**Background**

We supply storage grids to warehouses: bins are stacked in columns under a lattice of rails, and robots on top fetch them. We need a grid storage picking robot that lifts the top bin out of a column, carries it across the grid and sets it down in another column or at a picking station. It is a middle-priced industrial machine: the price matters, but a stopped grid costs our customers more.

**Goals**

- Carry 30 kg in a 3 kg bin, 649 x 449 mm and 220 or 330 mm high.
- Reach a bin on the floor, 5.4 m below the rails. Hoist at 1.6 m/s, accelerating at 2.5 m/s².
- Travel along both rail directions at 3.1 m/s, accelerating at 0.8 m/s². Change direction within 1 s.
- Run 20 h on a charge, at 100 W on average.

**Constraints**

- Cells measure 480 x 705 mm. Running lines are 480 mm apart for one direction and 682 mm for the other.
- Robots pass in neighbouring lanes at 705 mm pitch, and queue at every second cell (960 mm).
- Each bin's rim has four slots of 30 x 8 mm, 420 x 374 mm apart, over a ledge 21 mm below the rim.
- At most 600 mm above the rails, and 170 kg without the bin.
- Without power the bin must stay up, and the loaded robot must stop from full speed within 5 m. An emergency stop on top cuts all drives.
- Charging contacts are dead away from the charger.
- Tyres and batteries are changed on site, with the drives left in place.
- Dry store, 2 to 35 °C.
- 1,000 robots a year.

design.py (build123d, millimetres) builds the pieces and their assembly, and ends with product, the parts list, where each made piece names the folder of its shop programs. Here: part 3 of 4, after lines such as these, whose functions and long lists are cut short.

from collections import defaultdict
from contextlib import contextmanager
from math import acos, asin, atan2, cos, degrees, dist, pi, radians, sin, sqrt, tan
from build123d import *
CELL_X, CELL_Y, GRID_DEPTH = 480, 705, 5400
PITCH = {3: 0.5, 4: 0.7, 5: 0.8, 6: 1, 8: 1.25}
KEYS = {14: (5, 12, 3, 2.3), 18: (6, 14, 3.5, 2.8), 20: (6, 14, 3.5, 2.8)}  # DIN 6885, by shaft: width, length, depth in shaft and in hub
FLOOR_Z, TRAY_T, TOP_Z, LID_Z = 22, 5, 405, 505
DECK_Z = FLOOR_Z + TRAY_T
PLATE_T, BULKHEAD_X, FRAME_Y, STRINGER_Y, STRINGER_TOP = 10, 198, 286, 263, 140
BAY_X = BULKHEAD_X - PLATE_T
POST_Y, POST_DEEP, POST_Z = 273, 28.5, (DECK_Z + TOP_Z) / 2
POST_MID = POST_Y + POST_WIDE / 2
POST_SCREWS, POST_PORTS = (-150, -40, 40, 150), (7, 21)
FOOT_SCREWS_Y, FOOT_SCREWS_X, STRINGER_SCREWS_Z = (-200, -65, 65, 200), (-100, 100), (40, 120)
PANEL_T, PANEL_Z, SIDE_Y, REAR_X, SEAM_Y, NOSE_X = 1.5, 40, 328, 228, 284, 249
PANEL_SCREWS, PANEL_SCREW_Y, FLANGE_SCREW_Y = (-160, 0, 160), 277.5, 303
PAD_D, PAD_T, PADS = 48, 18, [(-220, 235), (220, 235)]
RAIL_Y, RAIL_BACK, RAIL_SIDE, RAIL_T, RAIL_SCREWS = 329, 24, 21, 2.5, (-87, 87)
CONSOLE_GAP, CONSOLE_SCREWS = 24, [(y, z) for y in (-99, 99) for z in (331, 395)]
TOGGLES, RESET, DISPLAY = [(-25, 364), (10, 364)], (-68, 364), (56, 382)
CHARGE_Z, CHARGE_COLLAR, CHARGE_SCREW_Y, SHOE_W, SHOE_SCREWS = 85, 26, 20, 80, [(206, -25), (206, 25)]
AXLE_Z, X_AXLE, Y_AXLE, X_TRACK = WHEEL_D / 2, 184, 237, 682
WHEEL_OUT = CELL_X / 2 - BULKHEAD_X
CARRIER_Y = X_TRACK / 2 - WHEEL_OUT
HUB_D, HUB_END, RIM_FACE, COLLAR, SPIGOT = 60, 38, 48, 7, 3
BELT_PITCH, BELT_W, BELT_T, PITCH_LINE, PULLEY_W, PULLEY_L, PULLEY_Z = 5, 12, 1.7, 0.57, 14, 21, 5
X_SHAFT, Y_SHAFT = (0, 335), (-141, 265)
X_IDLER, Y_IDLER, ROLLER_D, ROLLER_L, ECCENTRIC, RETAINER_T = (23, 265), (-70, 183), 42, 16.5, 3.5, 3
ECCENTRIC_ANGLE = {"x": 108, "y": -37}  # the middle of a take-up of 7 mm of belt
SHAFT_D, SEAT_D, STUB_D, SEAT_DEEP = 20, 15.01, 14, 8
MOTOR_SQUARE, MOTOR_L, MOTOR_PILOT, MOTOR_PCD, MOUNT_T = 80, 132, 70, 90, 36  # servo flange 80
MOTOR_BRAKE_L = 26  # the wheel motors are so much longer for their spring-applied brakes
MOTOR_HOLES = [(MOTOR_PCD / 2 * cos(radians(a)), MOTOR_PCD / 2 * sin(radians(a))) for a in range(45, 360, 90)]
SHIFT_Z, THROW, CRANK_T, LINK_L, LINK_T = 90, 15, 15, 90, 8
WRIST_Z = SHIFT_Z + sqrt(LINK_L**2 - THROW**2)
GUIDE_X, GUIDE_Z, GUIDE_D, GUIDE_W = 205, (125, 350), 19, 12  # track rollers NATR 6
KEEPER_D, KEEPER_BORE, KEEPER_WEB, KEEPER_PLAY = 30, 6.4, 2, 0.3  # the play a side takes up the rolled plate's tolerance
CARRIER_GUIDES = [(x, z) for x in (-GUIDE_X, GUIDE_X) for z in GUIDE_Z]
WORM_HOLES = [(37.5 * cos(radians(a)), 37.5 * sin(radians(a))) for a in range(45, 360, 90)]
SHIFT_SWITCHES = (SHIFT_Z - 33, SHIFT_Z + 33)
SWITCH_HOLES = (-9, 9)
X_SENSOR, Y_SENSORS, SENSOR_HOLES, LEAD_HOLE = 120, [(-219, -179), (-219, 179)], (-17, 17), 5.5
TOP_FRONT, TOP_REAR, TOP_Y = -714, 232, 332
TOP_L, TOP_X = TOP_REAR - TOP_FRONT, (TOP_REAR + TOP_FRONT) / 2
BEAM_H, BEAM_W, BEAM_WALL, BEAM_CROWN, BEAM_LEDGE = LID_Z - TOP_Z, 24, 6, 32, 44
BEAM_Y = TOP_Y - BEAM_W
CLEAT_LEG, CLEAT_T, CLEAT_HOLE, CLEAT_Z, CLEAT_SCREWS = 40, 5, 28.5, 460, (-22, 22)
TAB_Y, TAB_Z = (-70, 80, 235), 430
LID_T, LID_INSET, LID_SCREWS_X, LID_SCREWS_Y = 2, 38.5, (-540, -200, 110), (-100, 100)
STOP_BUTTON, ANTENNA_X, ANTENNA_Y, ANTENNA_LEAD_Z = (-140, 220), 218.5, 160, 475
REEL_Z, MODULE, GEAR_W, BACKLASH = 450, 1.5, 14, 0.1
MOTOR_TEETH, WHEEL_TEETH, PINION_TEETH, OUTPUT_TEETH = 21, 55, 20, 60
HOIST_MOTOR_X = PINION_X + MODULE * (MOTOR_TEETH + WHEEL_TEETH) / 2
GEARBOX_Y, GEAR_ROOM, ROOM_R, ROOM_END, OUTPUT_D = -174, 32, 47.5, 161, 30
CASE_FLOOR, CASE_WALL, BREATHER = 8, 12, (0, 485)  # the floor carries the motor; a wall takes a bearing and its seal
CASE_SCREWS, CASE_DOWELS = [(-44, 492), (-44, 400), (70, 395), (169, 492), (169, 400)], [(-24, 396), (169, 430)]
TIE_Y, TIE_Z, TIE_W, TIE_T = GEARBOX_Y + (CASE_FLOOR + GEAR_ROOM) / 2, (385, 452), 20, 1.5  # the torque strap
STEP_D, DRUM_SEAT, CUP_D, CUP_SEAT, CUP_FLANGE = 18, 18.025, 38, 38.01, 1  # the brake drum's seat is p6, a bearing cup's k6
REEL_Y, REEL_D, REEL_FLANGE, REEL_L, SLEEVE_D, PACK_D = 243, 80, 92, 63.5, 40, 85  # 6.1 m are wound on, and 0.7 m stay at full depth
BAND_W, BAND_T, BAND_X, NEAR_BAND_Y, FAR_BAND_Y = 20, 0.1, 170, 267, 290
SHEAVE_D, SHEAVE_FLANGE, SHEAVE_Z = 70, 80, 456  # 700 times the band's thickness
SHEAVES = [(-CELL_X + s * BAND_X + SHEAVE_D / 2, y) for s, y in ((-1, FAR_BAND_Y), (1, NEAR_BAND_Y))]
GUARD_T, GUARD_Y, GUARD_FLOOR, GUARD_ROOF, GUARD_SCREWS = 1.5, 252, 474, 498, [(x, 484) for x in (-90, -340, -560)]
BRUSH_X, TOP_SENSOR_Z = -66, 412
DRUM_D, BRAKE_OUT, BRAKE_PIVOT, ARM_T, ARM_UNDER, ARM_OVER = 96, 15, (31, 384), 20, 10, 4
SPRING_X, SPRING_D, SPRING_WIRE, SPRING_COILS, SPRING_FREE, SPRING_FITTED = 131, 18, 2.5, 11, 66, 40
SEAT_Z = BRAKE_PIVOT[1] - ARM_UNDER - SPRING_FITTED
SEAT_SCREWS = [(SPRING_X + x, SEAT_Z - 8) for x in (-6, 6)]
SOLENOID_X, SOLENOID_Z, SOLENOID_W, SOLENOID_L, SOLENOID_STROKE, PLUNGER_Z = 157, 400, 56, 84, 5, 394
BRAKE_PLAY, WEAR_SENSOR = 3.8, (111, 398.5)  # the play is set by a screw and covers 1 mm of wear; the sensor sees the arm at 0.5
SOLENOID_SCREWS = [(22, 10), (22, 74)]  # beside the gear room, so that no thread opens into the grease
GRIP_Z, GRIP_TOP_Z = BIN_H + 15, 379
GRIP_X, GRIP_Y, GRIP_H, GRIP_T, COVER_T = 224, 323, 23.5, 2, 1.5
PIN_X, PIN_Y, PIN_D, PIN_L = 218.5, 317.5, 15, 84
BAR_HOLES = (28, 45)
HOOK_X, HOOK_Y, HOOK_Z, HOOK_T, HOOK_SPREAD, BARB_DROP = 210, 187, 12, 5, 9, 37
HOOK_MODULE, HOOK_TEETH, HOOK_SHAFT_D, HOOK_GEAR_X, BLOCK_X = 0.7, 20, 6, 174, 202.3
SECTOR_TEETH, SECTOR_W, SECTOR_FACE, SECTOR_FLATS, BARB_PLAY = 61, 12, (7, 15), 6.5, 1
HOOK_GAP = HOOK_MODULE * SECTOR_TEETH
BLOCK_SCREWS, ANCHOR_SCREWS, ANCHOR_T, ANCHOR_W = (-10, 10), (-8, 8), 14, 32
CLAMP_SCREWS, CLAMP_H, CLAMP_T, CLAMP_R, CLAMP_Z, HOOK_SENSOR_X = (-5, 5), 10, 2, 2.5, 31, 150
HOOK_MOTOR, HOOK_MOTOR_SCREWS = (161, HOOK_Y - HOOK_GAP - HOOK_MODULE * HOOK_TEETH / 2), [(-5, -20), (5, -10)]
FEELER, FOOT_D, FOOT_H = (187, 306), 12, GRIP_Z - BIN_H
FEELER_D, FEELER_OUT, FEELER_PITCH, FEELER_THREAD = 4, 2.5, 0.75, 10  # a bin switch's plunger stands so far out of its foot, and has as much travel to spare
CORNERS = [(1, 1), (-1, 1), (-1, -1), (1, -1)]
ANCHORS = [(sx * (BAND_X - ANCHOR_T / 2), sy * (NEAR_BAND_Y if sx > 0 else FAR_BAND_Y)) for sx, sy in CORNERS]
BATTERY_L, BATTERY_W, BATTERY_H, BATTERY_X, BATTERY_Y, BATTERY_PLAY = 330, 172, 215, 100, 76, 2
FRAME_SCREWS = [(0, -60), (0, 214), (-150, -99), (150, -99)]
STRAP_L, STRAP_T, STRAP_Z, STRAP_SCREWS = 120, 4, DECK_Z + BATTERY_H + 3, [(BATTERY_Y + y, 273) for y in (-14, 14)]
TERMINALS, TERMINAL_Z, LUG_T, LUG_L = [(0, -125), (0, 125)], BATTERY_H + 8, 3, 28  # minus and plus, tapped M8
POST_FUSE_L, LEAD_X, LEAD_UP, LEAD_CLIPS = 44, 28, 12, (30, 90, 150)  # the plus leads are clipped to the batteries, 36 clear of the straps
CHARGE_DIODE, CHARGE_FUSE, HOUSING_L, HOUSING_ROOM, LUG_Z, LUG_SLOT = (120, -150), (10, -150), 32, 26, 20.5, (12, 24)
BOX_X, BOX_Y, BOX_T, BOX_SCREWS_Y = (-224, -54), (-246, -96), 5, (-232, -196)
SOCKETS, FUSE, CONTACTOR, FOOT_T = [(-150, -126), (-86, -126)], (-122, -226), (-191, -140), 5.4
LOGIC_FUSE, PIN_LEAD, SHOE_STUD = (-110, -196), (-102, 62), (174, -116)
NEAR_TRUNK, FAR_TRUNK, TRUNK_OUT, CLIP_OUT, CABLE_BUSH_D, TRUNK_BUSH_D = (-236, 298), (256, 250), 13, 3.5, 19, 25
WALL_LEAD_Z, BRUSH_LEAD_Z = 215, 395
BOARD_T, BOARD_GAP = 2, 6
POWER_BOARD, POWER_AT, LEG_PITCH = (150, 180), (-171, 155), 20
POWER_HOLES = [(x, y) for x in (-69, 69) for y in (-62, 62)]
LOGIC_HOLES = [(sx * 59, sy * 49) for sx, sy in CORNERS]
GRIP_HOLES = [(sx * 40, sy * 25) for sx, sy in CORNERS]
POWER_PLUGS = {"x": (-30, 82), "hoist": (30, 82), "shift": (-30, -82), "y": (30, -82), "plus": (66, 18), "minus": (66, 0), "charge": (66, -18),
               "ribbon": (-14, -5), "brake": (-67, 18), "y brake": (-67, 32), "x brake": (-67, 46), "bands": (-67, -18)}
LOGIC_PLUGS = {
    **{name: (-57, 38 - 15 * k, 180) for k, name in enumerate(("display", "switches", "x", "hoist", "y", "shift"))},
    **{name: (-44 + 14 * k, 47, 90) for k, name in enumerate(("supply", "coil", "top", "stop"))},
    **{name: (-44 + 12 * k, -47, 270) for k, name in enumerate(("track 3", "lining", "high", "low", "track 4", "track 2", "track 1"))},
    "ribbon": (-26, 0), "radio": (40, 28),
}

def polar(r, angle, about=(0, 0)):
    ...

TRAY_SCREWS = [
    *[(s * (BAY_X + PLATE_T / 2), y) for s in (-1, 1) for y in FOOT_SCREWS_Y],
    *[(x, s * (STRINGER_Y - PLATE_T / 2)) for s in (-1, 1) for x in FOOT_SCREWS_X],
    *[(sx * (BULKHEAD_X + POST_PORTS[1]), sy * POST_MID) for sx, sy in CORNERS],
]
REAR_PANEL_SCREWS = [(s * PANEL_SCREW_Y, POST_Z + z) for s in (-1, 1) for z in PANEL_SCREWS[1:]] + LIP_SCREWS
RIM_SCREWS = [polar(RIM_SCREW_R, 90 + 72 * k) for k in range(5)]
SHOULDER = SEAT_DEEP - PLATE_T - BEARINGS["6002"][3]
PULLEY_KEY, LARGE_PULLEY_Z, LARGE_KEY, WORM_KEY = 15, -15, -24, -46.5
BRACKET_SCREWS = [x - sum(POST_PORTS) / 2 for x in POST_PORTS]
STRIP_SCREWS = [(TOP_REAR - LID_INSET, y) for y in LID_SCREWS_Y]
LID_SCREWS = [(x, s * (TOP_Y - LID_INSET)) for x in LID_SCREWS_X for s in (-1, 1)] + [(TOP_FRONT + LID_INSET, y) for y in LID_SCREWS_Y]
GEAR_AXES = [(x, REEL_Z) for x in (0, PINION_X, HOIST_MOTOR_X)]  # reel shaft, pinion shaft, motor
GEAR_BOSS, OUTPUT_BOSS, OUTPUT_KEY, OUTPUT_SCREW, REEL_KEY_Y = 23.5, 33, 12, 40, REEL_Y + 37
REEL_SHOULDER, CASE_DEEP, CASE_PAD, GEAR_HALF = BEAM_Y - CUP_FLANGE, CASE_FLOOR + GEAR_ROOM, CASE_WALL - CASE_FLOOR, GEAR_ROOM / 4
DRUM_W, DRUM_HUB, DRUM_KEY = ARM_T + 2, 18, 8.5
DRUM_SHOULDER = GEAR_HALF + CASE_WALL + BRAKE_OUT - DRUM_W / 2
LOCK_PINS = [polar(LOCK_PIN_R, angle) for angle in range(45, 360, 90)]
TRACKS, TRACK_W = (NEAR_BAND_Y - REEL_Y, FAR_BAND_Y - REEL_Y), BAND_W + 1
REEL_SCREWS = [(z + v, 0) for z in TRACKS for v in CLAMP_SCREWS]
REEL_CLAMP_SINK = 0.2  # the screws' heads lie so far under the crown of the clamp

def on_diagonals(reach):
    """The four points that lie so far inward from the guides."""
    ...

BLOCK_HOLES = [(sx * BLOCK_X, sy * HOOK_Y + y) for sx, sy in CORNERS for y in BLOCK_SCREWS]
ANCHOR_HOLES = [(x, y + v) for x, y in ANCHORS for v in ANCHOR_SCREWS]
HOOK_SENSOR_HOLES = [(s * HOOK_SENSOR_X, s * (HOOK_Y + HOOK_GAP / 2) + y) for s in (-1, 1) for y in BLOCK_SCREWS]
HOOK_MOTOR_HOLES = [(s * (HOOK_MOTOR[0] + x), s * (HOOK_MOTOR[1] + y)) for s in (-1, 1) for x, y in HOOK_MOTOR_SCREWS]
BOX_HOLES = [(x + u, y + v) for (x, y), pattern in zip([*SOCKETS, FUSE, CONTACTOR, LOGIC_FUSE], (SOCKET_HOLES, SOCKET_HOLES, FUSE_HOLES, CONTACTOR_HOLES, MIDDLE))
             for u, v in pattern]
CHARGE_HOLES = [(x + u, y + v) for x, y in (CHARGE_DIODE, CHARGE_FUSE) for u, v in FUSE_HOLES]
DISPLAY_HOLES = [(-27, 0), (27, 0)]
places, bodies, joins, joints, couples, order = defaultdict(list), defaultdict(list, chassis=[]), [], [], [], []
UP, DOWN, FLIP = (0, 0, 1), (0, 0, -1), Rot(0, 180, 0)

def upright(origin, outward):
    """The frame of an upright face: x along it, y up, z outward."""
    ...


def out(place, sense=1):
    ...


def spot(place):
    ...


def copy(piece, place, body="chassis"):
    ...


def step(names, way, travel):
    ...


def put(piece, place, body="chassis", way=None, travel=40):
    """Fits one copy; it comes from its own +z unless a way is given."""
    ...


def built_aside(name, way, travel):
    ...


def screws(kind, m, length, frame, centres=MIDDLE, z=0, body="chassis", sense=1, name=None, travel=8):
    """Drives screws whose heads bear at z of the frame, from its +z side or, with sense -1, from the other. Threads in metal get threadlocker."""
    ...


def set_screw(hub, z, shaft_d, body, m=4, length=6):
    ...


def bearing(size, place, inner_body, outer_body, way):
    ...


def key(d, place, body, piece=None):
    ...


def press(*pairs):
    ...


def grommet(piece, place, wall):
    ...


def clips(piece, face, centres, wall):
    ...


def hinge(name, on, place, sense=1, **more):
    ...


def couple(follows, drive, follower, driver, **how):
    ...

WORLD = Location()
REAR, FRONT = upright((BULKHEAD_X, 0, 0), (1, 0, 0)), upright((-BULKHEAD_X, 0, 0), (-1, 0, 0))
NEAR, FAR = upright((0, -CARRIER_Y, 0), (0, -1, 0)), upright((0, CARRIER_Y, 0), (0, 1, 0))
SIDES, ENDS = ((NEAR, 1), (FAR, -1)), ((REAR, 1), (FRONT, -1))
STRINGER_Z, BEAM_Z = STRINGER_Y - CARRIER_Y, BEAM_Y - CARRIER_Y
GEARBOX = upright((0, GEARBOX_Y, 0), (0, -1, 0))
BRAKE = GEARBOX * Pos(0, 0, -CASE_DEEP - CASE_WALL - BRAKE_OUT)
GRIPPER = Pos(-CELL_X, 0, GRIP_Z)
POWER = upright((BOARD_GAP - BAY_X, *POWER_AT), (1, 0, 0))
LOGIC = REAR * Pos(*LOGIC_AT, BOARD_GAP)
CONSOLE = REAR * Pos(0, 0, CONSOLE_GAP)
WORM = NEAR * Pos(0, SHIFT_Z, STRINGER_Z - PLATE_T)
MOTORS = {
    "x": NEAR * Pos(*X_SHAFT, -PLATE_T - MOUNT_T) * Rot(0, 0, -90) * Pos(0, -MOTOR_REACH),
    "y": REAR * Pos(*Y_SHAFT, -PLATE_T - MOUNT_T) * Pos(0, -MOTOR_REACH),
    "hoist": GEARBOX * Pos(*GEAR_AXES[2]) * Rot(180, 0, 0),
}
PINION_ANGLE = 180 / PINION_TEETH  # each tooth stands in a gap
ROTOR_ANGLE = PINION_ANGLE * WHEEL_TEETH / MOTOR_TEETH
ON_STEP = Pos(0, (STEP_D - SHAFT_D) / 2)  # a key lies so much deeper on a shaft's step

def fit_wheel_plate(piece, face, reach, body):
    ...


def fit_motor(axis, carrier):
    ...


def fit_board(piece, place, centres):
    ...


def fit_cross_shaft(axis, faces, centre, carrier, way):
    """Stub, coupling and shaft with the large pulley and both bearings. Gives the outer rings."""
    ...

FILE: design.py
def build_chassis():
    fit_wheel_plate("Front bulkhead", FRONT, Y_AXLE, "chassis")
    grommet("Cable bush", FRONT * Pos(-FAR_TRUNK[0], FAR_TRUNK[1]), "Front bulkhead-1")
    clips("Lead clip", FRONT, [(y, BRUSH_LEAD_Z) for y in (-200, 0, 200)], "Front bulkhead-1")
    fit_board("Power board", POWER, POWER_HOLES)
    with built_aside("track shift", out(REAR), 40):
        axis = NEAR * Pos(0, SHIFT_Z, -CARRIER_Y) * Rot(0, 0, 90)
        shaft = put("Shift shaft", axis, "shift")
        key(SHAFT_D, axis * Pos(0, 0, STRINGER_Y + WORM_KEY), "shift", "Worm key")
        step([copy("Shift gearmotor", WORM), copy("Shift output", WORM * Rot(0, 0, 90), "shift")], out(NEAR), 110)
        for side, _ in SIDES:
            inner, outer = bearing("6002", side * Pos(0, SHIFT_Z, STRINGER_Z + SHOULDER), "shift", "chassis", out(side))
            press((inner, shaft), (outer, put("Stringer", side * Pos(0, 0, STRINGER_Z))))
        screws("Cap", 6, 20, WORM, WORM_HOLES, PLATE_T)
        for z in SHIFT_SWITCHES:
            put("End switch", FAR * Pos(0, z, STRINGER_Z))
            screws("Button", 4, 16, FAR, [(x, z) for x in SWITCH_HOLES], STRINGER_Z + 10)
        for side, hand in SIDES:
            crank = side * Pos(0, SHIFT_Z, STRINGER_Z + 1) * Rot(0, 0, 90 * hand)
            key(STUB_D, crank * Pos(0, 0, CRANK_T / 2), "shift", "Crank key")
            press((put("Crank", crank, "shift"), shaft))
            set_screw(crank * Rot(0, 0, 90), CRANK_T / 2, STUB_D + 2 * (KEYS[STUB_D][0] - KEYS[STUB_D][2]), "shift")  # on the key
    hinge("shift", "chassis", WORM, range=[-90, 90])  # +90 lifts the X wheels, -90 stands the robot on them
    rear_ring, front_ring = fit_cross_shaft("y", ENDS, Y_SHAFT, "chassis", out(REAR))
    with built_aside("rear bulkhead", out(REAR), 220):
        fit_wheel_plate("Rear bulkhead", REAR, Y_AXLE, "chassis")
        for piece, at in (("Cable bush", PIN_LEAD), ("Cable bush", FAR_TRUNK), ("Trunk bush", NEAR_TRUNK)):
            grommet(piece, REAR * Pos(*at), "Rear bulkhead-1")
        clips("Trunk clip", REAR, [(y, NEAR_TRUNK[1]) for y in (-180, -100)], "Rear bulkhead-1")
        fit_motor("y", "chassis")
    press((front_ring, "Front bulkhead-1"), (rear_ring, "Rear bulkhead-1"))
    for (end, sx), piece in zip(ENDS, ("Rear post", "Front post")):
        screws("Countersunk", 5, 20, end, [(s * (STRINGER_Y - PLATE_T / 2), z) for s in (-1, 1) for z in STRINGER_SCREWS_Z])
        for sy in (-1, 1):
            put(piece, Plane((sx * BULKHEAD_X, sy * POST_Y, POST_Z), x_dir=(sx, 0, 0), z_dir=(0, 0, sx * sy)).location, way=out(end))
        screws("Cap", 5, 25, end, [(s * POST_MID, POST_Z + z) for s in (-1, 1) for z in POST_SCREWS], -PLATE_T, sense=-1)
    with built_aside("tray", DOWN, 60):
        put("Tray", Pos(0, 0, FLOOR_Z))
        frame = put("Battery frame", Pos(0, 0, DECK_Z))
        for s in (-1, 1):
            bay, side, end = Pos(s * BATTERY_X, BATTERY_Y, DECK_Z), (BATTERY_W + BATTERY_PLAY) / 2, (BATTERY_L + BATTERY_PLAY) / 2
            liners = step([copy("Frame liner", bay * at) for at in (Pos(0, -end), Pos(0, end), Pos(-s * side, 0) * Rot(0, 0, 90))], UP, 20)
            joins.extend([liner, frame, "glue"] for liner in liners)
        screws("Button", 4, 10, WORLD, FRAME_SCREWS, DECK_Z + TRAY_T)
        put("Charge diode", Pos(*CHARGE_DIODE, DECK_Z))
        put("Charge fuse", Pos(*CHARGE_FUSE, DECK_Z))
        screws("Button", 4, 10, WORLD, CHARGE_HOLES, DECK_Z + FOOT_T)
    screws("Cap", 5, 16, WORLD, TRAY_SCREWS, FLOOR_Z, sense=-1)
    for (end, s), plate in zip(ENDS, ("Rear bulkhead-1", "Front bulkhead-1")):
        liner = put("Frame liner", Pos(s * (BAY_X - BATTERY_PLAY / 2), BATTERY_Y, DECK_Z) * Rot(0, 0, 90), way=out(end, -1))
        joins.append([liner, plate, "glue"])


def build_carriers():
    joints.append({"name": "carriers", "type": "slide", "on": "chassis", "moves": "carriers", "at": [-GUIDE_X, PLATE_T / 2 - CARRIER_Y, sum(GUIDE_Z) / 2], "axis": UP,
                   "range": [SHIFT_Z + LINK_L + s * THROW - WRIST_Z for s in (-1, 1)]})
    inside = FRAME_Y - CARRIER_Y
    outside = inside + GUIDE_W + 2 * KEEPER_WEB
    for side, hand in SIDES:
        link = "near link" if hand > 0 else "far link"
        pin = side * Pos(hand * THROW, SHIFT_Z, -PLATE_T - 5) * Rot(0, 0, hand * degrees(asin(THROW / LINK_L)))
        if hand < 0:
            near_ring, far_ring = fit_cross_shaft("x", SIDES, X_SHAFT, "carriers", out(FAR))
            press((near_ring, "Carrier-1"), (far_ring, "Carrier-2"))
        step([copy("Carrier guide", side * Pos(x, z, inside)) for x, z in CARRIER_GUIDES], out(side), 50)
        for z in GUIDE_Z:  # the front rollers locate the carrier and take the overhang's moment; at the rear it floats lengthwise
            roller, axle = f"guide roller {len(places['Guide roller']) + 1}", side * Pos(-hand * GUIDE_X, z, inside + KEEPER_WEB)
            step([copy("Roller core", axle), copy("Guide roller", axle, roller)], out(side), 50)
            hinge(roller, "chassis", axle * Pos(0, 0, GUIDE_W / 2))
            put("Guide spacer", side * Pos(hand * GUIDE_X, z, inside + KEEPER_WEB), travel=50)
        with built_aside(link, out(side), 60):
            bar = put("Shift link", pin, link)
            press(*[(put("Link bush", pin * Pos(0, y, -LINK_T / 2), link), bar) for y in (0, LINK_L)])
        with built_aside(link.replace("link", "carrier"), out(side), 220):
            fit_wheel_plate("Carrier", side, X_AXLE, "carriers")
            put("Wrist washer", side * Pos(0, WRIST_Z, -PLATE_T), "carriers", out(side, -1), 10)
            if hand > 0:
                fit_motor("x", "carriers")
        step([copy("Carrier guide", side * Pos(x, z, outside) * FLIP) for x, z in CARRIER_GUIDES], out(side), 40)
        screws("Button", 6, 25, side, CARRIER_GUIDES, outside)
        wrist = copy("Link pin", side * Pos(0, WRIST_Z, -PLATE_T - 10) * FLIP, "carriers")
        order.append({"put": [wrist], "path": [[0, hand * 30, 0], [50, 0, 0], [0, 0, 260]]})
        put("Link pin", pin * Pos(0, 0, 5), "shift")
        hinge(link, "shift", pin, hand)


def wheel_names(axis):
    return [f"{axis} drive", f"{axis} wheel 2", f"{axis} wheel 3", f"{axis} wheel 4"]


def build_drive(axis, faces, reach, centre, idler, carrier):
    """Hubs and wheel belts of one direction. The controller counts the first wheel; all else follows it by the belts."""
    shaft, rotor = f"{axis} shaft", f"{axis} rotor"
    wheels = iter(wheel_names(axis))
    belt = next(name for name in bodies[carrier] if "Motor belt" in name)
    for face, hand in faces:
        hubs = []
        for s in (-1, 1):
            wheel, axle = next(wheels), face * Pos(s * reach, AXLE_Z)
            with built_aside(f"{wheel} hub", out(axle), 45):
                hub = put("Hub", axle, wheel)
                press((bearing("6003", axle * Pos(0, 0, COLLAR), carrier, wheel, out(axle))[1], hub))
                put("Bearing spacer", axle * Pos(0, 0, COLLAR + 10), carrier)
                press((bearing("6003", axle * Pos(0, 0, HUB_END - 10), carrier, wheel, out(axle))[1], hub))
            put("Washer", axle * Pos(0, 0, HUB_END), carrier)
            screws("Button", 8, 16, axle, z=HUB_END + 1.5, body=carrier)
            hinge(wheel, carrier, axle * Pos(0, 0, WHEEL_OUT), -hand)
            hubs.append((wheel, hub))
        stub = face * Pos(hand * centre[0], centre[1])
        key(STUB_D, stub * Pos(0, 0, PULLEY_KEY), shaft)
        small = put("Small pulley", stub * Pos(0, 0, PULLEY_Z), shaft)
        set_screw(stub, PULLEY_Z + PULLEY_L - 3.5, STUB_D, shaft)
        loop = put(f"{axis.upper()} wheel belt", face * Pos(0, 0, PULLEY_Z + PULLEY_W / 2) * Rot(0, 90 - 90 * hand, 0), carrier, "wound")
        tensioner = f"{axis} roller {1 if hand > 0 else 2}"
        stand = face * Pos(hand * idler[0], idler[1]) * Rot(0, 0, 90 + hand * (ECCENTRIC_ANGLE[axis] - 90))
        with built_aside(tensioner, out(face), 30):
            roller = put("Tension roller", stand * Pos(0, 0, PULLEY_Z), tensioner)
            inner, outer = bearing("6003", stand * Pos(0, 0, COLLAR), carrier, tensioner, out(face))
            joins.append([put("Circlip", stand * Pos(0, 0, COLLAR + 10), tensioner, travel=15), roller, "snap"])
            press((inner, put("Eccentric", stand, carrier, out(face, -1))), (outer, roller))
        put("Retainer", stand * Pos(ECCENTRIC, 0, COLLAR + 10), carrier)  # it laps over the inner ring
        screws("Cap", 6, 30, stand, [(ECCENTRIC, 0)], COLLAR + 10 + RETAINER_T, carrier)
        hinge(tensioner, carrier, stand * Pos(0, 0, COLLAR + 5), -hand)
        for wheel, hub in hubs:
            if wheel == f"{axis} drive":
                couple(shaft, wheel, small, hub, belt=loop)
            else:
                couple(wheel, shaft, hub, small, belt=loop)
        couple(tensioner, shaft, roller, small, belt=loop, crossed=True)
    couple(rotor, shaft, *[next(name for name in bodies[body] if "pulley" in name) for body in (rotor, shaft)], belt=belt)


def build_electrics():
    for x, y in Y_SENSORS:
        put("Track sensor", Pos(x, y, FLOOR_Z) * Rot(0, 0, 90), way=DOWN)
        screws("Button", 4, 8, WORLD, [(x, y + v) for v in SENSOR_HOLES], FLOOR_Z - 3, sense=-1)
    for s in (-1, 1):
        sensor = Pos(X_SENSOR, s * (CARRIER_Y - PLATE_T / 2), FLOOR_Z)
        put("Track sensor", sensor, "carriers", DOWN)
        screws("Button", 4, 10, sensor, [(x, 0) for x in SENSOR_HOLES], -3, "carriers", -1)
    fit_board("Processor board", LOGIC, LOGIC_HOLES)
    step([copy("Panel spacer", REAR * Pos(y, z)) for y, z in CONSOLE_SCREWS], out(REAR), 30)
    with built_aside("control panel", out(REAR), 40):
        put("Control panel", CONSOLE)
        step([copy("Toggle", CONSOLE * Pos(y, z)) for y, z in TOGGLES], out(FRONT), 30)
        put("Reset button", CONSOLE * Pos(*RESET), way=out(FRONT))
        step([copy("Switch nut", CONSOLE * Pos(y, z, PANEL_T)) for y, z in [*TOGGLES, RESET]], out(REAR), 30)
        put("Display", CONSOLE * Pos(*DISPLAY), way=out(FRONT))
        screws("Button", 3, 6, CONSOLE * Pos(*DISPLAY), DISPLAY_HOLES, PANEL_T)
    screws("Button", 4, 35, CONSOLE, CONSOLE_SCREWS, PANEL_T)
    with built_aside("charge contact", out(REAR), 40):
        contact = REAR * Pos(0, CHARGE_Z)
        put("Charge housing", contact)
        put("Charge pin", contact * Pos(0, 0, HOUSING_L))
        for piece, z in (("Pin nut", HOUSING_ROOM - 4), ("Cable lug", LUG_Z), ("Lug nut", LUG_Z - 6.8)):
            put(piece, contact * Pos(0, 0, z), way=out(FRONT))
    screws("Button", 4, 10, REAR, [(s * CHARGE_SCREW_Y, CHARGE_Z) for s in (-1, 1)], 4)
    put("Charge shoe", Pos(0, 0, FLOOR_Z), way=DOWN)
    screws("Button", 4, 8, WORLD, SHOE_SCREWS, FLOOR_Z - 2, sense=-1)
    screws("Button", 5, 16, WORLD, [SHOE_STUD], FLOOR_Z - 2, sense=-1)
    order.append({"put": [copy("Shoe nut", Pos(*SHOE_STUD, DECK_Z))], "path": [[0, 0, 15], [-60, 120, 0], [0, 0, 400]]})
    with built_aside("fuse box", UP, 60):
        floor = Pos(0, 0, TOP_Z + BOX_T)
        put("Fuse box", Pos(0, 0, TOP_Z))
        step([copy("Battery socket", floor * Pos(*at)) for at in SOCKETS], UP, 50)
        put("Main fuse", floor * Pos(*FUSE), travel=50)
        put("Logic fuse", floor * Pos(*LOGIC_FUSE), travel=50)
        put("Contactor", floor * Pos(*CONTACTOR), travel=50)
        screws("Button", 4, 10, floor, BOX_HOLES, FOOT_T)
    screws("Cap", 5, 16, floor, [(-BAY_X - PLATE_T / 2, y) for y in BOX_SCREWS_Y])


def build_gearbox(reel_axis, middle):
    """Each shaft takes its bearings on the bench, and slides into case and cover with them."""
    inward, motor = out(GEARBOX, -1), MOTORS["hoist"]
    first, second, outside = -CASE_FLOOR - GEAR_HALF, -CASE_FLOOR - 3 * GEAR_HALF, -CASE_DEEP - CASE_WALL
    rotor = motor * Rot(0, 0, ROTOR_ANGLE)

    def bearings(size, axis, body, shaft):
        for z, way in ((-CASE_FLOOR, out(GEARBOX)), (-CASE_DEEP - 7, inward)):
            press((bearing(size, axis * Pos(0, 0, z), body, "chassis", way)[0], shaft))

    case = put("Gear case", GEARBOX)
    press(*[(pin, case) for pin in step([copy("Dowel", GEARBOX * Pos(x, z, -CASE_DEEP - 6)) for x, z in CASE_DOWELS], inward, 20)])
    step([copy("Hoist stator", motor), copy("Hoist rotor", rotor, "hoist rotor")], out(GEARBOX), 40)
    screws("Countersunk", 5, 16, motor, MOTOR_HOLES, CASE_FLOOR)  # their heads are bedded in liquid gasket
    with built_aside("motor pinion", inward, 40):
        put("Motor pinion", rotor * Pos(0, 0, -first), "hoist rotor")
        set_screw(rotor, 11.5 - first, STUB_D, "hoist rotor")
    with built_aside("pinion shaft", inward, 50):
        shaft = put("Pinion shaft", middle * Pos(0, 0, second), "pinion shaft")
        key(SHAFT_D, middle * Pos(0, 0, first), "pinion shaft")
        press((put("Gear wheel", middle * Pos(0, 0, first), "pinion shaft"), shaft))
        bearings("6804", middle, "pinion shaft", shaft)
        with built_aside("output wheel", out(FRONT), 60):
            bearings("6806", reel_axis, "reel", put("Output wheel", reel_axis * Pos(0, 0, second), "reel"))
    cover = put("Brake plate", GEARBOX * Pos(0, 0, -CASE_DEEP), way=inward)
    screws("Countersunk", 5, 25, GEARBOX, CASE_SCREWS, outside, sense=-1)
    press((put("Output seal", reel_axis * Pos(0, 0, CASE_PAD)), case))
    press(*[(put(seal, axis * Pos(0, 0, outside) * FLIP), cover) for seal, axis in (("Output seal", reel_axis), ("Pinion seal", middle))])
    build_brake(middle * Pos(0, 0, second - DRUM_SHOULDER))
    press((put("End cap", middle * Pos(0, 0, CASE_PAD)), case))  # it shuts the anvil's way, and then the case is filled
    put("Breather", GEARBOX * Pos(*BREATHER, CASE_PAD))
    put("Torque strap", REAR * Pos(TIE_Y, 0))
    screws("Cap", 6, 12, REAR, [(TIE_Y, TIE_Z[1])], TIE_T)
    with built_aside("reel shaft", out(GEARBOX), 520):
        put("Reel shaft", reel_axis * Pos(0, 0, GEARBOX_Y), "reel")
        key(SHAFT_D, reel_axis * Pos(0, 0, second + OUTPUT_KEY), "reel", "Reel key")
    set_screw(reel_axis, second + OUTPUT_SCREW, SHAFT_D, "reel")


def build_hoist():
    reel_axis, middle = GEARBOX * Pos(*GEAR_AXES[0]), GEARBOX * Pos(*GEAR_AXES[1]) * Rot(0, 0, PINION_ANGLE)
    build_gearbox(reel_axis, middle)
    for side, hand in SIDES:
        reel = side * Pos(0, REEL_Z, REEL_Y - CARRIER_Y)
        key(STEP_D, reel * ON_STEP * Pos(0, 0, REEL_KEY_Y - REEL_Y), "reel", "Reel key")
        with built_aside(f"sleeve {len(places['Reel']) + 1}", out(side), 80):
            sleeve, lock = put("Reel sleeve", reel, "reel"), put("Lock ring", reel, "reel", out(side, -1))
            pins = step([copy("Lock pin", reel * Pos(*at), "reel") for at in LOCK_PINS], out(side, -1), 30)
            press((sleeve, "Reel shaft-1"), *[(pin, part) for pin in pins for part in (sleeve, lock)])
        with built_aside(f"reel {len(places['Reel']) + 1}", out(side), 80):
            drum = put("Reel", reel, "reel")
            step([copy("Reel clamp", reel * Pos(0, 0, z), "reel") for z in TRACKS], UP, 20)  # each goes on with its band's tail under it
            screws("Countersunk", 3, 12, reel * Plane.ZX.location, REEL_SCREWS, REEL_D / 2 - REEL_CLAMP_SINK, "reel")
            for band, z in zip(("Short band", "Band"), TRACKS):
                joins.append([put(band, reel * Pos(0, 0, z) * Rot(0, 90 - 90 * hand, 0), "reel", "wound"), drum, "linked"])
            for angle in (0, -90):
                set_screw(reel * Rot(0, 0, angle), 5.5, SLEEVE_D - 0.04, "reel", 6, 8)
        press((bearing("6002", side * Pos(0, REEL_Z, REEL_SHOULDER - CARRIER_Y), "reel", "chassis", out(side))[0], "Reel shaft-1"))
    hinge("reel", "chassis", reel_axis, range=[v / BAND_A_DEGREE for v in HOIST_RANGE])
    hinge("pinion shaft", "chassis", middle)
    hinge("hoist rotor", "chassis", MOTORS["hoist"], -1)
    couple("pinion shaft", "reel", "Pinion shaft-1", "Output wheel-1", ratio=-OUTPUT_TEETH / PINION_TEETH)
    couple("hoist rotor", "pinion shaft", "Motor pinion-1", "Gear wheel-1", ratio=-WHEEL_TEETH / MOTOR_TEETH)


def build_brake(drum):
    """The spring presses the arm's lining on the drum; the solenoid pushes it off."""
    inward, pivot = out(BRAKE, -1), BRAKE * Pos(*BRAKE_PIVOT)
    key(STEP_D, drum * ON_STEP * Pos(0, 0, -DRUM_KEY), "pinion shaft")
    press((put("Brake drum", drum, "pinion shaft", inward), "Pinion shaft-1"))
    put("Pivot washer", drum * Pos(0, 0, -DRUM_HUB) * FLIP, "pinion shaft")
    screws("Cap", 6, 12, drum, z=-DRUM_HUB - 2, body="pinion shaft", sense=-1)  # the key carries the torque, in both senses
    sensor = BRAKE * Pos(*WEAR_SENSOR, BRAKE_OUT) * FLIP
    put("End switch", sensor)
    screws("Button", 4, 16, sensor, [(x, 0) for x in SWITCH_HOLES], 10)
    put("Brake pivot", pivot * Pos(0, 0, BRAKE_OUT) * FLIP)
    with built_aside("brake arm", inward, 30):
        arm = put("Brake arm", pivot, "brake arm")
        press(*[(put("Bush", pivot * Pos(0, 0, min(s, 0) * ARM_T / 2), "brake arm", out(pivot, s)), arm) for s in (-1, 1)])
        joins.append([put("Brake lining", BRAKE * Pos(*GEAR_AXES[1]), "brake arm", UP), arm, "glue"])
        under = BRAKE * Pos(SOLENOID_X, BRAKE_PIVOT[1] - ARM_UNDER) * Rot(90, 0, 0)
        screws("Set", 4, 25, under, z=25 + BRAKE_PLAY + BRAKE_PIVOT[1] - ARM_UNDER - PLUNGER_Z, body="brake arm", name="Brake adjuster")
        put("Adjuster nut", under, "brake arm")
        screws("Cap", 6, 12, under, [(SPRING_X - SOLENOID_X, 0)], body="brake arm")  # its head centres the spring
    put("Pivot washer", pivot * Pos(0, 0, -ARM_T / 2 - 0.3) * FLIP)
    screws("Button", 6, 35, pivot, z=-ARM_T / 2 - 2.3, sense=-1)
    put("Brake spring", BRAKE * Pos(SPRING_X, SEAT_Z) * Rot(-90, 0, 0), way=DOWN)
    put("Spring seat", BRAKE * Pos(SPRING_X, SEAT_Z), way=DOWN)
    screws("Button", 4, 35, BRAKE, SEAT_SCREWS, -12, sense=-1)
    solenoid = BRAKE * Pos(SOLENOID_X, SOLENOID_Z)
    step([copy("Solenoid", solenoid), copy("Plunger", solenoid * Rot(-90, 0, 0), "brake")], inward, 40)
    screws("Countersunk", 4, 40, solenoid, SOLENOID_SCREWS, -BRAKE_OUT, sense=-1)
    hinge("brake arm", "chassis", pivot, -1, range=[0, degrees(asin((SOLENOID_STROKE - BRAKE_PLAY) / (SOLENOID_X - BRAKE_PIVOT[0])))])
    joints.append({"name": "brake", "type": "slide", "on": "chassis", "moves": "brake", "at": spot(solenoid), "axis": DOWN, "range": [0, SOLENOID_STROKE]})


def build_top():
    step([copy("Wall spacer", FRONT * Pos(y, z)) for y, z in PADS], out(FRONT), 40)
    with built_aside("front wall", out(FRONT), 40):
        clips("Lead clip", upright((PANEL_T - REAR_X, 0, 0), (1, 0, 0)), [(y, WALL_LEAD_Z) for y in (-150, 0, 150)], put("Front wall", WORLD))
    step([copy("Pad", FRONT * Pos(y, z, REAR_X - BULKHEAD_X)) for y, z in PADS], out(FRONT), 30)
    screws("Cap", 5, 50, FRONT, PADS, REAR_X - BULKHEAD_X + PAD_T - 7)
    with built_aside("top frame", UP, 200):
        build_hoist()
        last = len(places["Outer ring 6002"])
        for (side, hand), piece, number in zip(SIDES, ("Near beam", "Far beam"), (last - 1, last)):
            wall = side * Pos(0, 0, BEAM_Z) * FLIP
            with built_aside(piece.lower(), out(side), 70):
                girder = put(piece, upright((TOP_X, -hand * TOP_Y, TOP_Z), (hand, 0, 0)))
                cup = put("Bearing cup", side * Pos(0, REEL_Z, BEAM_Z), way=out(wall))
                press((cup, girder), (f"Outer ring 6002-{number}", cup))
                if hand > 0:
                    clips("Lead clip", wall, [(x, TOP_SENSOR_Z) for x in (280, 380)], girder)
                put(piece.replace("beam", "band guard"), WORLD, way=out(wall))
                screws("Button", 4, 8, wall, [(-hand * x, z) for x, z in GUARD_SCREWS], GUARD_T)
                for (x, y), axle, length in zip(SHEAVES, ("Short sheave axle", "Long sheave axle"), (35, 55)):
                    body, foot, reach = f"sheave {len(places['Sheave']) + 1}", wall * Pos(-hand * x, SHEAVE_Z), BEAM_Y - y
                    stub = put(axle, foot)
                    with built_aside(body, out(foot), 60):
                        sheave = put("Sheave", foot * Pos(0, 0, reach), body)
                        inner, outer = bearing("6003", foot * Pos(0, 0, reach - 5), "chassis", body, out(foot, -1))
                        joins.append([put("Circlip", foot * Pos(0, 0, reach - 6.5), body, out(foot, -1), 15), sheave, "snap"])
                    press((inner, stub), (outer, sheave))
                    put("Pivot washer", foot * Pos(0, 0, reach + 5))
                    screws("Cap", 6, length, foot, z=reach + 7)
                    hinge(body, "chassis", foot * Pos(0, 0, reach), -hand)
                bracket = upright((-BULKHEAD_X - sum(POST_PORTS) / 2, -hand * BEAM_Y, TOP_Z), (hand, 0, 0))
                put("Post bracket", bracket, way=out(wall))
                screws("Cap", 5, 12, bracket * Plane.YZ.location, [(CLEAT_HOLE, z) for z in BRACKET_SCREWS], CLEAT_T)
                fittings = [("Brush", Pos(-hand * BRUSH_X, REEL_Z) * Rot(0, 0, 90 - 90 * hand))]
                for fitting, at in fittings + [("End switch", Pos(CELL_X, TOP_SENSOR_Z))] * (hand > 0):
                    put(fitting, wall * at)
                    screws("Button", 4, 16, wall * at, [(x, 0) for x in SWITCH_HOLES], 10)
        put("Front beam", upright((TOP_FRONT, 0, TOP_Z), (0, -1, 0)), way=out(FRONT), travel=60)
        with built_aside("rear beam", out(REAR), 60):
            end = put("Rear beam", upright((TOP_REAR, 0, TOP_Z), (0, 1, 0)))
            grommet("Beam bush", upright((TOP_REAR - BEAM_W, -ANTENNA_Y, ANTENNA_LEAD_Z), (-1, 0, 0)), end)
        for sx, sy in CORNERS:
            corner = Plane((TOP_X + sx * (TOP_L / 2 - BEAM_W), sy * BEAM_Y, CLEAT_Z), x_dir=(-sx, 0, 0), z_dir=(0, 0, sx * sy)).location
            put("Corner cleat", corner, way=DOWN, travel=90)
            screws("Button", 5, 12, corner * Plane.YZ.location, [(CLEAT_HOLE, z) for z in CLEAT_SCREWS], CLEAT_T)
            screws("Button", 5, 12, corner * Plane.ZX.location, [(z, CLEAT_HOLE) for z in CLEAT_SCREWS], CLEAT_T)
    screws("Cap", 6, 12, REAR, [(TIE_Y, TIE_Z[0])], TIE_T)
    order.append({"put": [copy("Beam spacer", REAR * Pos(y, TAB_Z)) for y in TAB_Y], "path": [[0, 0, 25], [-40, 0, 0], [0, 0, 80]]})
    screws("Countersunk", 5, 30, REAR, [(y, TAB_Z) for y in TAB_Y], -PLATE_T, sense=-1)
    screws("Cap", 5, 16, WORLD, [(-BULKHEAD_X - x, s * POST_MID) for x in POST_PORTS for s in (-1, 1)], TOP_Z + CLEAT_T, travel=BEAM_H)


def build_hooks(number, half):
    """One gearmotor and two shafts that sectors gear together, with a blade on each of their ends."""
    inner, outer, rotor = f"hooks {number}", f"outer hooks {number}", f"hook motor {number}"
    along, gearing, sectors = half * Plane.YZ.location, SECTOR_TEETH / HOOK_TEETH, {}

    def pin_on(piece, place, body, way, z=0):
        part = put(piece, place, body, way, 45)
        pin = put("Spring pin", place * Pos(0, 0, z) * Rot(-90, 0, 0) * Pos(0, 0, -6), body)
        press((pin, part), (pin, bodies[body][0]))
        return part

    shafts = [(body, s, along * Pos(HOOK_Y + s * HOOK_GAP / 2, HOOK_Z) * Rot(0, 0, s * HOOK_SPREAD)) for body, s in ((inner, -1), (outer, 1))]
    with built_aside(inner, UP, 80):
        put("Hook block", along * Pos(HOOK_Y, HOOK_Z, -BLOCK_X), "gripper")
        for body, s, axis in shafts:
            shaft = put("Hook shaft", axis, body)
            if body == outer:  # the angle sensor reads the last shaft of the train
                at = along * Pos(HOOK_Y + HOOK_GAP / 2, HOOK_Z, HOOK_SENSOR_X)
                press((step([copy("Hook sensor", at, "gripper"), copy("Hook sensor rotor", at, body)], out(axis), 80)[1], shaft))
            sectors[body] = pin_on("Hook sector", axis * Pos(0, 0, HOOK_GEAR_X), body, out(axis), 3.5)
        put("Hook block", along * Pos(HOOK_Y, HOOK_Z, BLOCK_X), "gripper")
        for body, s, axis in shafts:
            for end in (-1, 1):
                pin_on("Hook blade", axis * Pos(0, 0, end * HOOK_X) * Rot(0, 90 - 90 * s, 0), body, out(axis, end))
    with built_aside(rotor, out(half * Plane.XZ.location), 40):
        motor = half * Pos(*HOOK_MOTOR, HOOK_Z)
        step([copy("Hook gearmotor", motor, "gripper"), copy("Hook output", motor, rotor)], UP, 0)
        hub = along * Pos(HOOK_MOTOR[1], HOOK_Z, HOOK_GEAR_X) * Rot(0, 0, gearing * HOOK_SPREAD)
        pinion = put("Hook gear", hub, rotor)
        set_screw(hub, 3.5, HOOK_SHAFT_D, rotor, length=4)
    hinge(inner, "gripper", shafts[0][2], range=[0, HOOK_SPREAD])
    hinge(outer, "gripper", shafts[1][2])
    hinge(rotor, "gripper", motor * Plane.YZ.location)
    couple(outer, inner, sectors[outer], sectors[inner], ratio=-1)
    couple(rotor, inner, pinion, sectors[inner], ratio=-gearing)

def build_gripper():
    with built_aside("gripper", out(FRONT), 500):
        tray = put("Gripper tray", GRIPPER, "gripper")
        press(*[(put("Standoff", GRIPPER * Pos(x, y), "gripper", DOWN), tray) for x, y in GRIP_HOLES])
        for sx, sy in CORNERS:
            corner = GRIPPER * Pos(sx * PIN_X, sy * PIN_Y, GRIP_T) * Rot(0, 0, degrees(atan2(-sy, -sx)))
            put("Corner bar", corner, "gripper")
            screws("Button", 4, 10, corner, [(x, 0) for x in BAR_HOLES], -GRIP_T, "gripper", -1)
            screws("Set", 8, 30, corner, z=12, body="gripper")
            put("Guide", corner, "gripper", DOWN)
            switch, feeler = GRIPPER * Pos(sx * FEELER[0], sy * FEELER[1], GRIP_T), f"feeler {len(places['Bin switch']) + 1}"
            step([copy("Bin switch", switch, "gripper"), copy("Bin plunger", switch, feeler)], UP, 40)
            put("Foot", switch * Pos(0, 0, -GRIP_T), "gripper", DOWN)
            joints.append({"name": feeler, "type": "slide", "on": "gripper", "moves": feeler, "at": spot(switch), "axis": UP, "range": [-FEELER_OUT, FEELER_OUT],
                           "holds_by": "load"})  # the bin pushes it in against the switch's own spring
        for number in (1, 2):
            build_hooks(number, GRIPPER * Rot(0, 0, 180 * (number - 1)))
        screws("Button", 4, 16, GRIPPER, BLOCK_HOLES, body="gripper", sense=-1)
        screws("Button", 4, 8, GRIPPER, HOOK_MOTOR_HOLES + HOOK_SENSOR_HOLES, body="gripper", sense=-1)
        step([copy("Band anchor", GRIPPER * Pos(x, y), "gripper") for x, y in ANCHORS], UP, 40)
        screws("Button", 4, 16, GRIPPER, ANCHOR_HOLES, body="gripper", sense=-1)
        put("Gripper board", GRIPPER * Pos(0, 0, 8), "gripper")
        screws("Button", 3, 6, GRIPPER, GRIP_HOLES, 8 + BOARD_T, "gripper")
        put("Gripper cover", GRIPPER * Pos(0, 0, GRIP_H), "gripper")
        screws("Button", 4, 10, GRIPPER, on_diagonals(BAR_HOLES[1]), GRIP_H + COVER_T, "gripper")
        for (sx, _), (_, y) in zip(CORNERS, ANCHORS):
            clamp = GRIPPER * upright((sx * BAND_X, y, CLAMP_Z), (sx, 0, 0))
            step([copy("Band clamp", clamp * Pos(0, 0, z), "gripper") for z in (0, -ANCHOR_T - CLAMP_T)], UP, 40)
            screws("Button", 4, 25, clamp, [(v, 0) for v in CLAMP_SCREWS], CLAMP_T, "gripper")
            step([copy("Clamp nut", clamp * Pos(v, 0, -ANCHOR_T - CLAMP_T) * FLIP, "gripper") for v in CLAMP_SCREWS], out(clamp, -1), 15)
    put("Bin", Pos(-CELL_X, 0, 0), "bin", DOWN, 100)  # the gripper comes down on it with the hooks shut, and then spreads them


def fit_batteries():
    """Each goes in and comes out by the top, with its fuse, its leads and their plug on it."""
    for number, s in enumerate((-1, 1), 1):
        bay = Pos(s * BATTERY_X, BATTERY_Y, DECK_Z)
        minus, plus = [bay * Pos(*at, TERMINAL_Z) for at in TERMINALS]
        with built_aside(f"battery {number}", UP, 500):
            battery = put("Battery", bay)
            put("Battery lug", minus * Rot(0, 0, 180))
            put("Post fuse", plus * Rot(0, 0, 90 + 90 * s))
            screws("Button", 8, 16, bay, TERMINALS, TERMINAL_Z + LUG_T)
            clips("Battery clip", Pos(s * LEAD_X, 0, DECK_Z + BATTERY_H) * Rot(0, 0, 90), [(y, 0) for y in LEAD_CLIPS], battery)
    for end, hand in ENDS:
        heel = Pos(hand * BAY_X, BATTERY_Y, STRAP_Z) * Rot(0, 0, 90 + 90 * hand)
        with built_aside(f"battery strap {len(places['Battery strap']) + 1}", UP, 280):
            strap = put("Battery strap", heel)
            joins.append([put("Strap pad", heel * Pos(STRAP_L / 2, 0, -4), way=DOWN), strap, "glue"])
        screws("Cap", 5, 12, end, [(hand * y, z) for y, z in STRAP_SCREWS], -PLATE_T - STRAP_T, sense=-1)
    for number, at in enumerate(SOCKETS, 1):
        press((put("Battery plug", Pos(*at, TOP_Z + BOX_T), way=out(FAR)), f"Battery socket-{number}"))  # held by its sprung contacts, and pulled by hand


def close_up():
    for s, piece in ((-1, "Near panel"), (1, "Far panel")):
        put(piece.replace("panel", "guide rail"), WORLD, way=out(FRONT))
        screws("Countersunk", 4, 8, FRONT, [(-s * PIN_Y, POST_Z + z) for z in RAIL_SCREWS], NOSE_X + RAIL_T - BULKHEAD_X)
        order.append({"put": [copy(piece, WORLD)], "path": [[4, 0, 0], [0, s * 60, 0]]})
    flanges = [(s * FLANGE_SCREW_Y, POST_Z + z) for s in (-1, 1) for z in PANEL_SCREWS]
    screws("Button", 4, 8, REAR, flanges, REAR_X - BULKHEAD_X, name="Panel screw")
    for axis, faces, reach in (("y", ENDS, Y_AXLE), ("x", SIDES, X_AXLE)):
        for wheel, axle in zip(wheel_names(axis), [face * Pos(s * reach, AXLE_Z) for face, _ in faces for s in (-1, 1)]):
            with built_aside(wheel, out(axle), 30):
                rim = put("Rim", axle, wheel)
                joins.append([put("Tyre", axle, wheel), rim, "overmould"])
            screws("Countersunk", 5, 20, axle, RIM_SCREWS, RIM_FACE, wheel)
    put("Rear panel", REAR * Pos(0, 0, POST_DEEP))
    screws("Button", 4, 8, REAR, REAR_PANEL_SCREWS, REAR_X - BULKHEAD_X, name="Panel screw")
    with built_aside("lid", UP, 60):
        button = Pos(*STOP_BUTTON, LID_Z)
        put("Lid", Pos(0, 0, LID_Z - LID_T))
        step([copy("Stop button", button), copy("Stop knob", button, "stop")], UP, 50)
        put("Stop nut", button * Pos(0, 0, -LID_T - 6), way=DOWN)
    put("Lid strip", upright((TOP_REAR - LID_INSET, 0, LID_Z), (0, -1, 0)), way=UP)
    screws("Button", 4, 6, WORLD, LID_SCREWS, LID_Z, name="Lid screw")
    screws("Button", 4, 8, WORLD, STRIP_SCREWS, LID_Z + 2, name="Strip screw")
    put("Antenna", Pos(ANTENNA_X, -ANTENNA_Y, LID_Z))
    put("Blanking plug", Pos(ANTENNA_X, ANTENNA_Y, LID_Z))


BAND_A_DEGREE = radians((REEL_D + PACK_D) / 4)
LIFT = GRIP_TOP_Z - GRIP_Z
HOIST_RANGE = [-LIFT, GRID_DEPTH]


# Cables

cables = []
JACKET, LIVE, GREY = "black rubber", "red rubber", "grey rubber"


def cable(d, *corners, finish=JACKET, body="chassis", loop=0):
    """Runs by way of the corners, bent to three diameters. With a loop it starts on the carriers, and hangs free round that corner."""
    points = [Vector(*corner) for corner in corners]
    runs = [b - a for a, b in zip(points, points[1:])]
    through = [(points[0], runs[0])]
    for k, (corner, before, after) in enumerate(zip(points[1:], runs, runs[1:]), 1):
        reach = min(before.length - 3 * d * (k > 1), after.length - 3 * d) - 1 if k == loop else 3 * d * tan(radians(before.get_angle(after) / 2))
        through += [(corner - before.normalized() * reach, before), (corner + after.normalized() * reach, after)]
    through.append((points[-1], runs[-1]))
    kept = [k for k in range(len(through)) if k == 0 or (through[k][0] - through[k - 1][0]).dot(through[k][1].normalized()) > 0.5]
    cables.append({"d": d, "finish": finish,
                   "through": [["carriers" if k < 2 * loop else body, list(through[k][0]), list(through[k][1].normalized())] for k in kept]})


def power(name, x=0, y=0, z=9):
    """A point over a terminal of the power board."""
    return spot(POWER * Pos(*POWER_PLUGS[name]) * Pos(x, y, z))


def logic(name, ahead=9, pin=0):
    """The last stretch into a socket of the processor board."""
    x, y, angle = LOGIC_PLUGS[name]
    return [spot(LOGIC * Pos(x, y, 4.5) * Rot(0, 0, angle) * Pos(7 + reach, pin)) for reach in (ahead, 0)]


def trunk(bush, r, angle, join, leave):
    """A cable's place in a bundle that passes the rear bulkhead and turns inward, from x = join to y = leave. No bundle lies over a battery."""
    (y, z), (across, up) = bush, polar(r, angle)
    x = BULKHEAD_X + TRUNK_OUT + (across if y > 0 else -across)
    inside = [(join, y + across, z + up)] if y > 0 else [(join, y + across, z + up - (172 - join) / 7), (172, y + across, z + up)]
    return [*inside, (x, y + across, z + up), (x, leave, z + up)]


def near_trunk(angle, join, leave):
    return trunk(NEAR_TRUNK, 6.5, angle, join, leave)


def to_top_socket(name, lane, pin=0):
    way = logic(name, (21, 15, 10, 6.5)[lane], pin)
    return [(218, 108 + 5 * lane, 372 - 4 * lane), (218, 108 + 5 * lane, way[0][2]), *way]


def wire_supply():
    top, posts = TOP_Z + BOX_T + 8, DECK_Z + BATTERY_H + LEAD_UP
    (front_plus, front_minus), (rear_plus, rear_minus) = [(x - 8, x + 8) for x, _ in SOCKETS]
    back, plug = SOCKETS[0][1] - 24, SOCKETS[0][1] + 56
    minus, plus = [BATTERY_Y + y for _, y in TERMINALS]
    for x, y, s in ((front_plus, -15, -1), (rear_plus, -30, 1)):
        cable(8, (x, plug, top), (x, y, top), (x, y, posts), (s * LEAD_X, y, posts), (s * LEAD_X, plus, posts), (s * (BATTERY_X - POST_FUSE_L), plus, posts), finish=LIVE)
    for x, foot, s in ((front_minus, front_plus, -1), (rear_minus, rear_minus, 1)):
        cable(8, (x, plug, top), (x, -40, top), (foot, minus, posts), (s * BATTERY_X - LUG_L, minus, posts))
    cable(8, (front_minus, back, top), (front_minus, back - 25, top), (rear_plus, back - 25, top), (rear_plus, back, top))  # series link
    cable(8, (front_plus, back, top), (front_plus, -165, top), (-147, -205, 436), (-147, -220, 436), finish=LIVE)  # to the fuse
    cable(8, (-97, -226, 440), (-97, -226, 464), (-97, -154, 464), (-185, -154, 464), finish=LIVE)  # to the contactor
    cable(8, (-185, -126, 460), (-150, -126, 460), (-110, -105, 464), power("plus", y=291, z=140), power("plus", z=140), power("plus"), finish=LIVE)
    cable(8, (rear_minus, back, top), (rear_minus, -176, top), (rear_minus, -176, 478), (rear_minus, -105, 478), power("minus", y=323, z=154),
          power("minus", z=154), power("minus"))
    (y, z), x, (diode, lane), (fuse, _), studs = PIN_LEAD, BULKHEAD_X + LUG_Z - 1, CHARGE_DIODE, CHARGE_FUSE, DECK_Z + 26
    cable(6, (x, 0, CHARGE_Z + 24), (x, 0, 130), (x, y, 130), (x, y, z), (diode + 25, y, z), (diode + 25, lane + 6, studs), finish=LIVE)  # pin to diode
    cable(6, (diode - 31, lane, studs), (fuse + 31, lane, studs), finish=LIVE)
    cable(6, (fuse - 25, lane + 6, studs), (-24, -116, studs), (-24, -116, 491), (-140, -116, 491), (-191, -154, 491), (-191, -154, 464), finish=LIVE)  # to the contactor's inlet
    x, y = SHOE_STUD
    cable(6, (x - 2, y, 34), (-128, y, 34), power("charge", z=54), power("charge"))
    cable(2, (-97, -220, 434), (-97, -212, 434), (-97, -206, 428), (-97, -201, 428), finish=LIVE)  # to the logic fuse
    cable(2, (-85, -196, 428), (-76, -196, 428), (-76, -250, 428), (-76, -250, 395), *near_trunk(185, -76, 44), *to_top_socket("supply", 2, -1.5), finish=LIVE)
    cable(2, (-71, back, top), (-71, -158, top), (-68, -158, 448), (-68, -200, 448), (-72, -258, 448), (-72, -250, 395), *near_trunk(160, -72, 50),
          *to_top_socket("supply", 3, 1.5))
    cable(4, (-200, -166, 438), (-200, -252, 438), (-67, -252, 438), (-67, -252, 395), *near_trunk(130, -67, 38), *to_top_socket("coil", 1))
    (x, y), (lane, z), socket = STOP_BUTTON, polar(4.3, 60, FAR_TRUNK), logic("stop", 17)
    cable(4, (x, y, LID_Z - 40), (x, y, 450), (x, lane, 450), (x, lane, z), (220, lane, z), (220, lane, socket[0][2]), *socket)


def wire_drives():
    socket = lambda axis: spot(MOTORS[axis] * Pos(0, MOTOR_SQUARE / 2 + 14, 40 - MOTOR_L))
    encoder = lambda axis, x=0, y=10, brake=MOTOR_BRAKE_L: spot(MOTORS[axis] * Pos(x, MOTOR_SQUARE / 2 + y, 11 - MOTOR_L - brake))
    brake = lambda axis: encoder(axis, brake=0)
    for axis, way in (("x", [socket("x"), (-28, -161, 335), (-28, -201, 237)]),
                      ("y", [socket("y"), (60, -141, 232), (-30, -141, 232), (-30, -141, 73)]),
                      ("hoist", [socket("hoist"), (HOIST_MOTOR_X, -266, 237), (HOIST_MOTOR_X, -180, 237), (10, -180, 237), (-55, -141, 237)]),
                      ("shift", [spot(WORM * Pos(130, 80, -35)), (130, -218, 204), (-70, -218, 204), (-70, -201, 73)])):
        cable(11, *way, power(axis, z=64), finish="orange rubber", loop=axis == "x")
        for phase in (-1, 0, 1):
            cable(4.5, *[power(axis, x=phase * x, z=z) for x, z in ((3, 64), (3, 54), (LEG_PITCH, 19), (LEG_PITCH, 9))])
    cable(4, encoder("x"), (-54, -106, 335), (-54, -106, 378), (-44, -230, 378), *near_trunk(60, -44, 84), *logic("x"), finish=GREY, loop=1)
    cable(4, encoder("y"), (5, -141, 207), (5, -192, 207), *near_trunk(340, 5, 100), *logic("y"), finish=GREY)
    cable(4, encoder("hoist", 7, 6, 0), (146, -295, 404), (146, -215, 404), (146, -215, 325), *near_trunk(20, 146, 94), *logic("hoist"), finish=GREY)
    cable(4, spot(WORM * Pos(168, 80, -35)), (168, -218, 185), *near_trunk(300, 150, 100), *logic("shift"), finish=GREY)
    cable(4, (SOLENOID_X + 20, -96, SOLENOID_Z), (SOLENOID_X + 20, -96, 330), (140, -96, 215), (-150, -96, 215), (-150, -180, 185), power("brake", z=32), power("brake", z=12))
    cable(4, brake("x"), (-54, -132, 335), (-54, -132, 296), (-90, -225, 262), power("x brake", z=70), power("x brake", z=12), loop=1)
    cable(4, brake("y"), (31, -141, 214), (31, -168, 214), (-40, -168, 214), power("y brake", z=70), power("y brake", z=12))
    cable(8, power("ribbon", z=10), power("ribbon", z=96), power("ribbon", x=-45, z=96), *trunk(NEAR_TRUNK, 0, 0, -86, 66), (218, 96, 306), (218.5, 126, 325),
          spot(LOGIC * Pos(*LOGIC_PLUGS["ribbon"], 14.5)), finish=GREY)  # round-jacketed ribbon


def wire_sensors():
    def far_trunk(name, angle, join):
        way = trunk(FAR_TRUNK, 4, angle, join, logic(name)[0][1])
        return [*way, *logic(name, 4)]

    ((x, near), (_, far)), wall = Y_SENSORS, PANEL_T - REAR_X + CLIP_OUT
    cable(3, (x - 1, near, FLOOR_Z), (x - 1, near, 170), (wall, near, WALL_LEAD_Z), (wall, 190, WALL_LEAD_Z), (wall, 190, 280), (wall, 260, 280),
          *far_trunk("track 1", 0, wall))
    cable(3, (x - 1, far, FLOOR_Z), (x - 1, far, 170), (x - 1, 254, 200), *far_trunk("track 2", 120, x - 1))
    near, far = [[(X_SENSOR, s * y, z) for y, z in ((CARRIER_Y - 5, FLOOR_Z), (CARRIER_Y - 5, 190), (250, 190))] for s in (-1, 1)]
    cable(3, *near, (70, -250, 190), *near_trunk(240, 70, 60), (209, 100, 257), *logic("track 3", 14), loop=2)
    cable(3, *far, (160, 250, 190), *far_trunk("track 4", 180, 160), loop=2)
    x, z = WEAR_SENSOR
    cable(3, (x + 10, -117, z + 6), (x + 10, -117, z + 16), (x, -94, z + 16), (x, -94, 300), (95, -175, 300), (95, -230, 262), *near_trunk(270, 115, 54), (209, 100, 252), *logic("lining", 19))
    for name, z, lane, angle in zip(("low", "high"), SHIFT_SWITCHES, (176, 168), (240, 300)):
        cable(3, *[(x, STRINGER_Y + 5, height) for x, height in ((15, z), (lane, z), (lane, 160))], *far_trunk(name, angle, lane))
    cable(3, *[(x, CLIP_OUT - BEAM_Y, z) for x, z in ((15 - CELL_X, TOP_SENSOR_Z), (-242, TOP_SENSOR_Z), (-242, 462), (-210, 462))], (-180, -254, 462),
          (-57, -254, 462), (-57, -254, 395), *near_trunk(95, -57, 30), *to_top_socket("top", 0))
    for (y, z), pin in zip([*TOGGLES, RESET], (0, -4, 4)):
        way = logic("switches", pin=pin)
        cable(2, spot(CONSOLE * Pos(y, z, -18)), (196, y, z), (196, y, way[0][2]), (202, 80, way[0][2]), *way)
    cable(3, spot(CONSOLE * Pos(*DISPLAY, -10)), (202, *DISPLAY), (202, 90, 363), *logic("display"))
    x, y, z = spot(LOGIC * Pos(*LOGIC_PLUGS["radio"]) * Pos(5, 4, 4.5))
    cable(2, (ANTENNA_X, -ANTENNA_Y, LID_Z - 8), (ANTENNA_X, -ANTENNA_Y, ANTENNA_LEAD_Z), (200, -ANTENNA_Y, ANTENNA_LEAD_Z), (203, 256, ANTENNA_LEAD_Z),
          (203, 256, 395), (216, y, 375), (216, y, z), (x, y, z))


def wire_gripper():
    near, far = [[(BRUSH_X - 10, s * y, z) for y, z in ((BEAM_Y - 5, REEL_Z - 7), (BEAM_Y - 5, 403), (264 + 2 * s, 398))] for s in (-1, 1)]
    cable(2.5, *near, (-180, -262, 398), *[power("bands", *at) for at in ((-24, 15, 2), (-24, 15, 30), (0, -2, 30), (0, -2, 12))], finish=LIVE)
    x, over = -BULKHEAD_X - CLIP_OUT, TOP_Z + 5
    cable(2.5, *far, (-160, 266, 398), (-180, 262, over), (x, 262, over), (x, 235, BRUSH_LEAD_Z), (x, -235, BRUSH_LEAD_Z), (x, -256, BRUSH_LEAD_Z),
          (x, -256, over + 2), (-183, -256, over + 2), *[power("bands", *at) for at in ((-18, 19, -1), (-18, 19, 24), (0, 2, 24), (0, 2, 12))])
    inside = lambda d, *corners, **more: cable(d, *[spot(GRIPPER * Pos(*corner)) for corner in corners], body="gripper", **more)
    for s in (-1, 1):
        clamp = BAND_X + 1.2, s * NEAR_BAND_Y
        inside(2, (*clamp, CLAMP_Z - CLAMP_H / 2), (*clamp, 5), (clamp[0], s * 238, 5), (-56, s * 238, 5), (-56, s * 40, 5), (-56, s, 12), (-41, s, 12), finish=JACKET if s > 0 else LIVE)
        inside(3, *[(s * x, s * y, HOOK_Z) for x, y in ((HOOK_MOTOR[0], HOOK_MOTOR[1] - 60), (HOOK_MOTOR[0], 64), (8, 64), (8, 28))])
        lead = (HOOK_SENSOR_X - 5, HOOK_Y + 12, 19), (110, HOOK_Y + 12, 19), (110, 12, 19), (56, 12, 17), (47, 12, 12), (41, 12, 12)
        inside(3, *[(s * x, s * y, z) for x, y, z in lead])
    for sx, sy in CORNERS:
        inside(2, *[(sx * x, sy * y, z) for x, y, z in ((*FEELER, 14), (*FEELER, 20), (176, 315, 20), (27, 315, 20), (27, 56, 20), (27, 40, 12), (27, 28, 12))])

    strand, forward = 2, (-1, 0, 0)
    r = (SHEAVE_D + strand) / 2
    for x, y in [(x, s * middle + (k + 0.5) * strand - BAND_W / 2) for x, middle in SHEAVES for s in (-1, 1) for k in range(BAND_W // strand)]:
        cables.append({"d": strand, "finish": "#c9ccd0 paint", "through": [
            ["chassis", (0, y, REEL_Z + PACK_D / 2 + 0.2), forward], ["chassis", (x, y, SHEAVE_Z + r), forward],
            ["chassis", (x - r, y, SHEAVE_Z), DOWN], ["gripper", (x - SHEAVE_D / 2, y, GRIP_Z + CLAMP_Z + CLAMP_H / 2), DOWN]]})


def made(folder, material, finish, **more):
    return {"folder": folder, "material": material, "finish": finish, **more}


def bought(name, finish=None, grams=None, threads=None):
    return {word: value for word, value in (("bought", name), ("finish", finish), ("grams", grams), ("threads", threads)) if value}


def tapped(m, start, end, pitch=None):
    return {"male": False, "d": m, "pitch": pitch or PITCH[m], "from": start, "to": end}
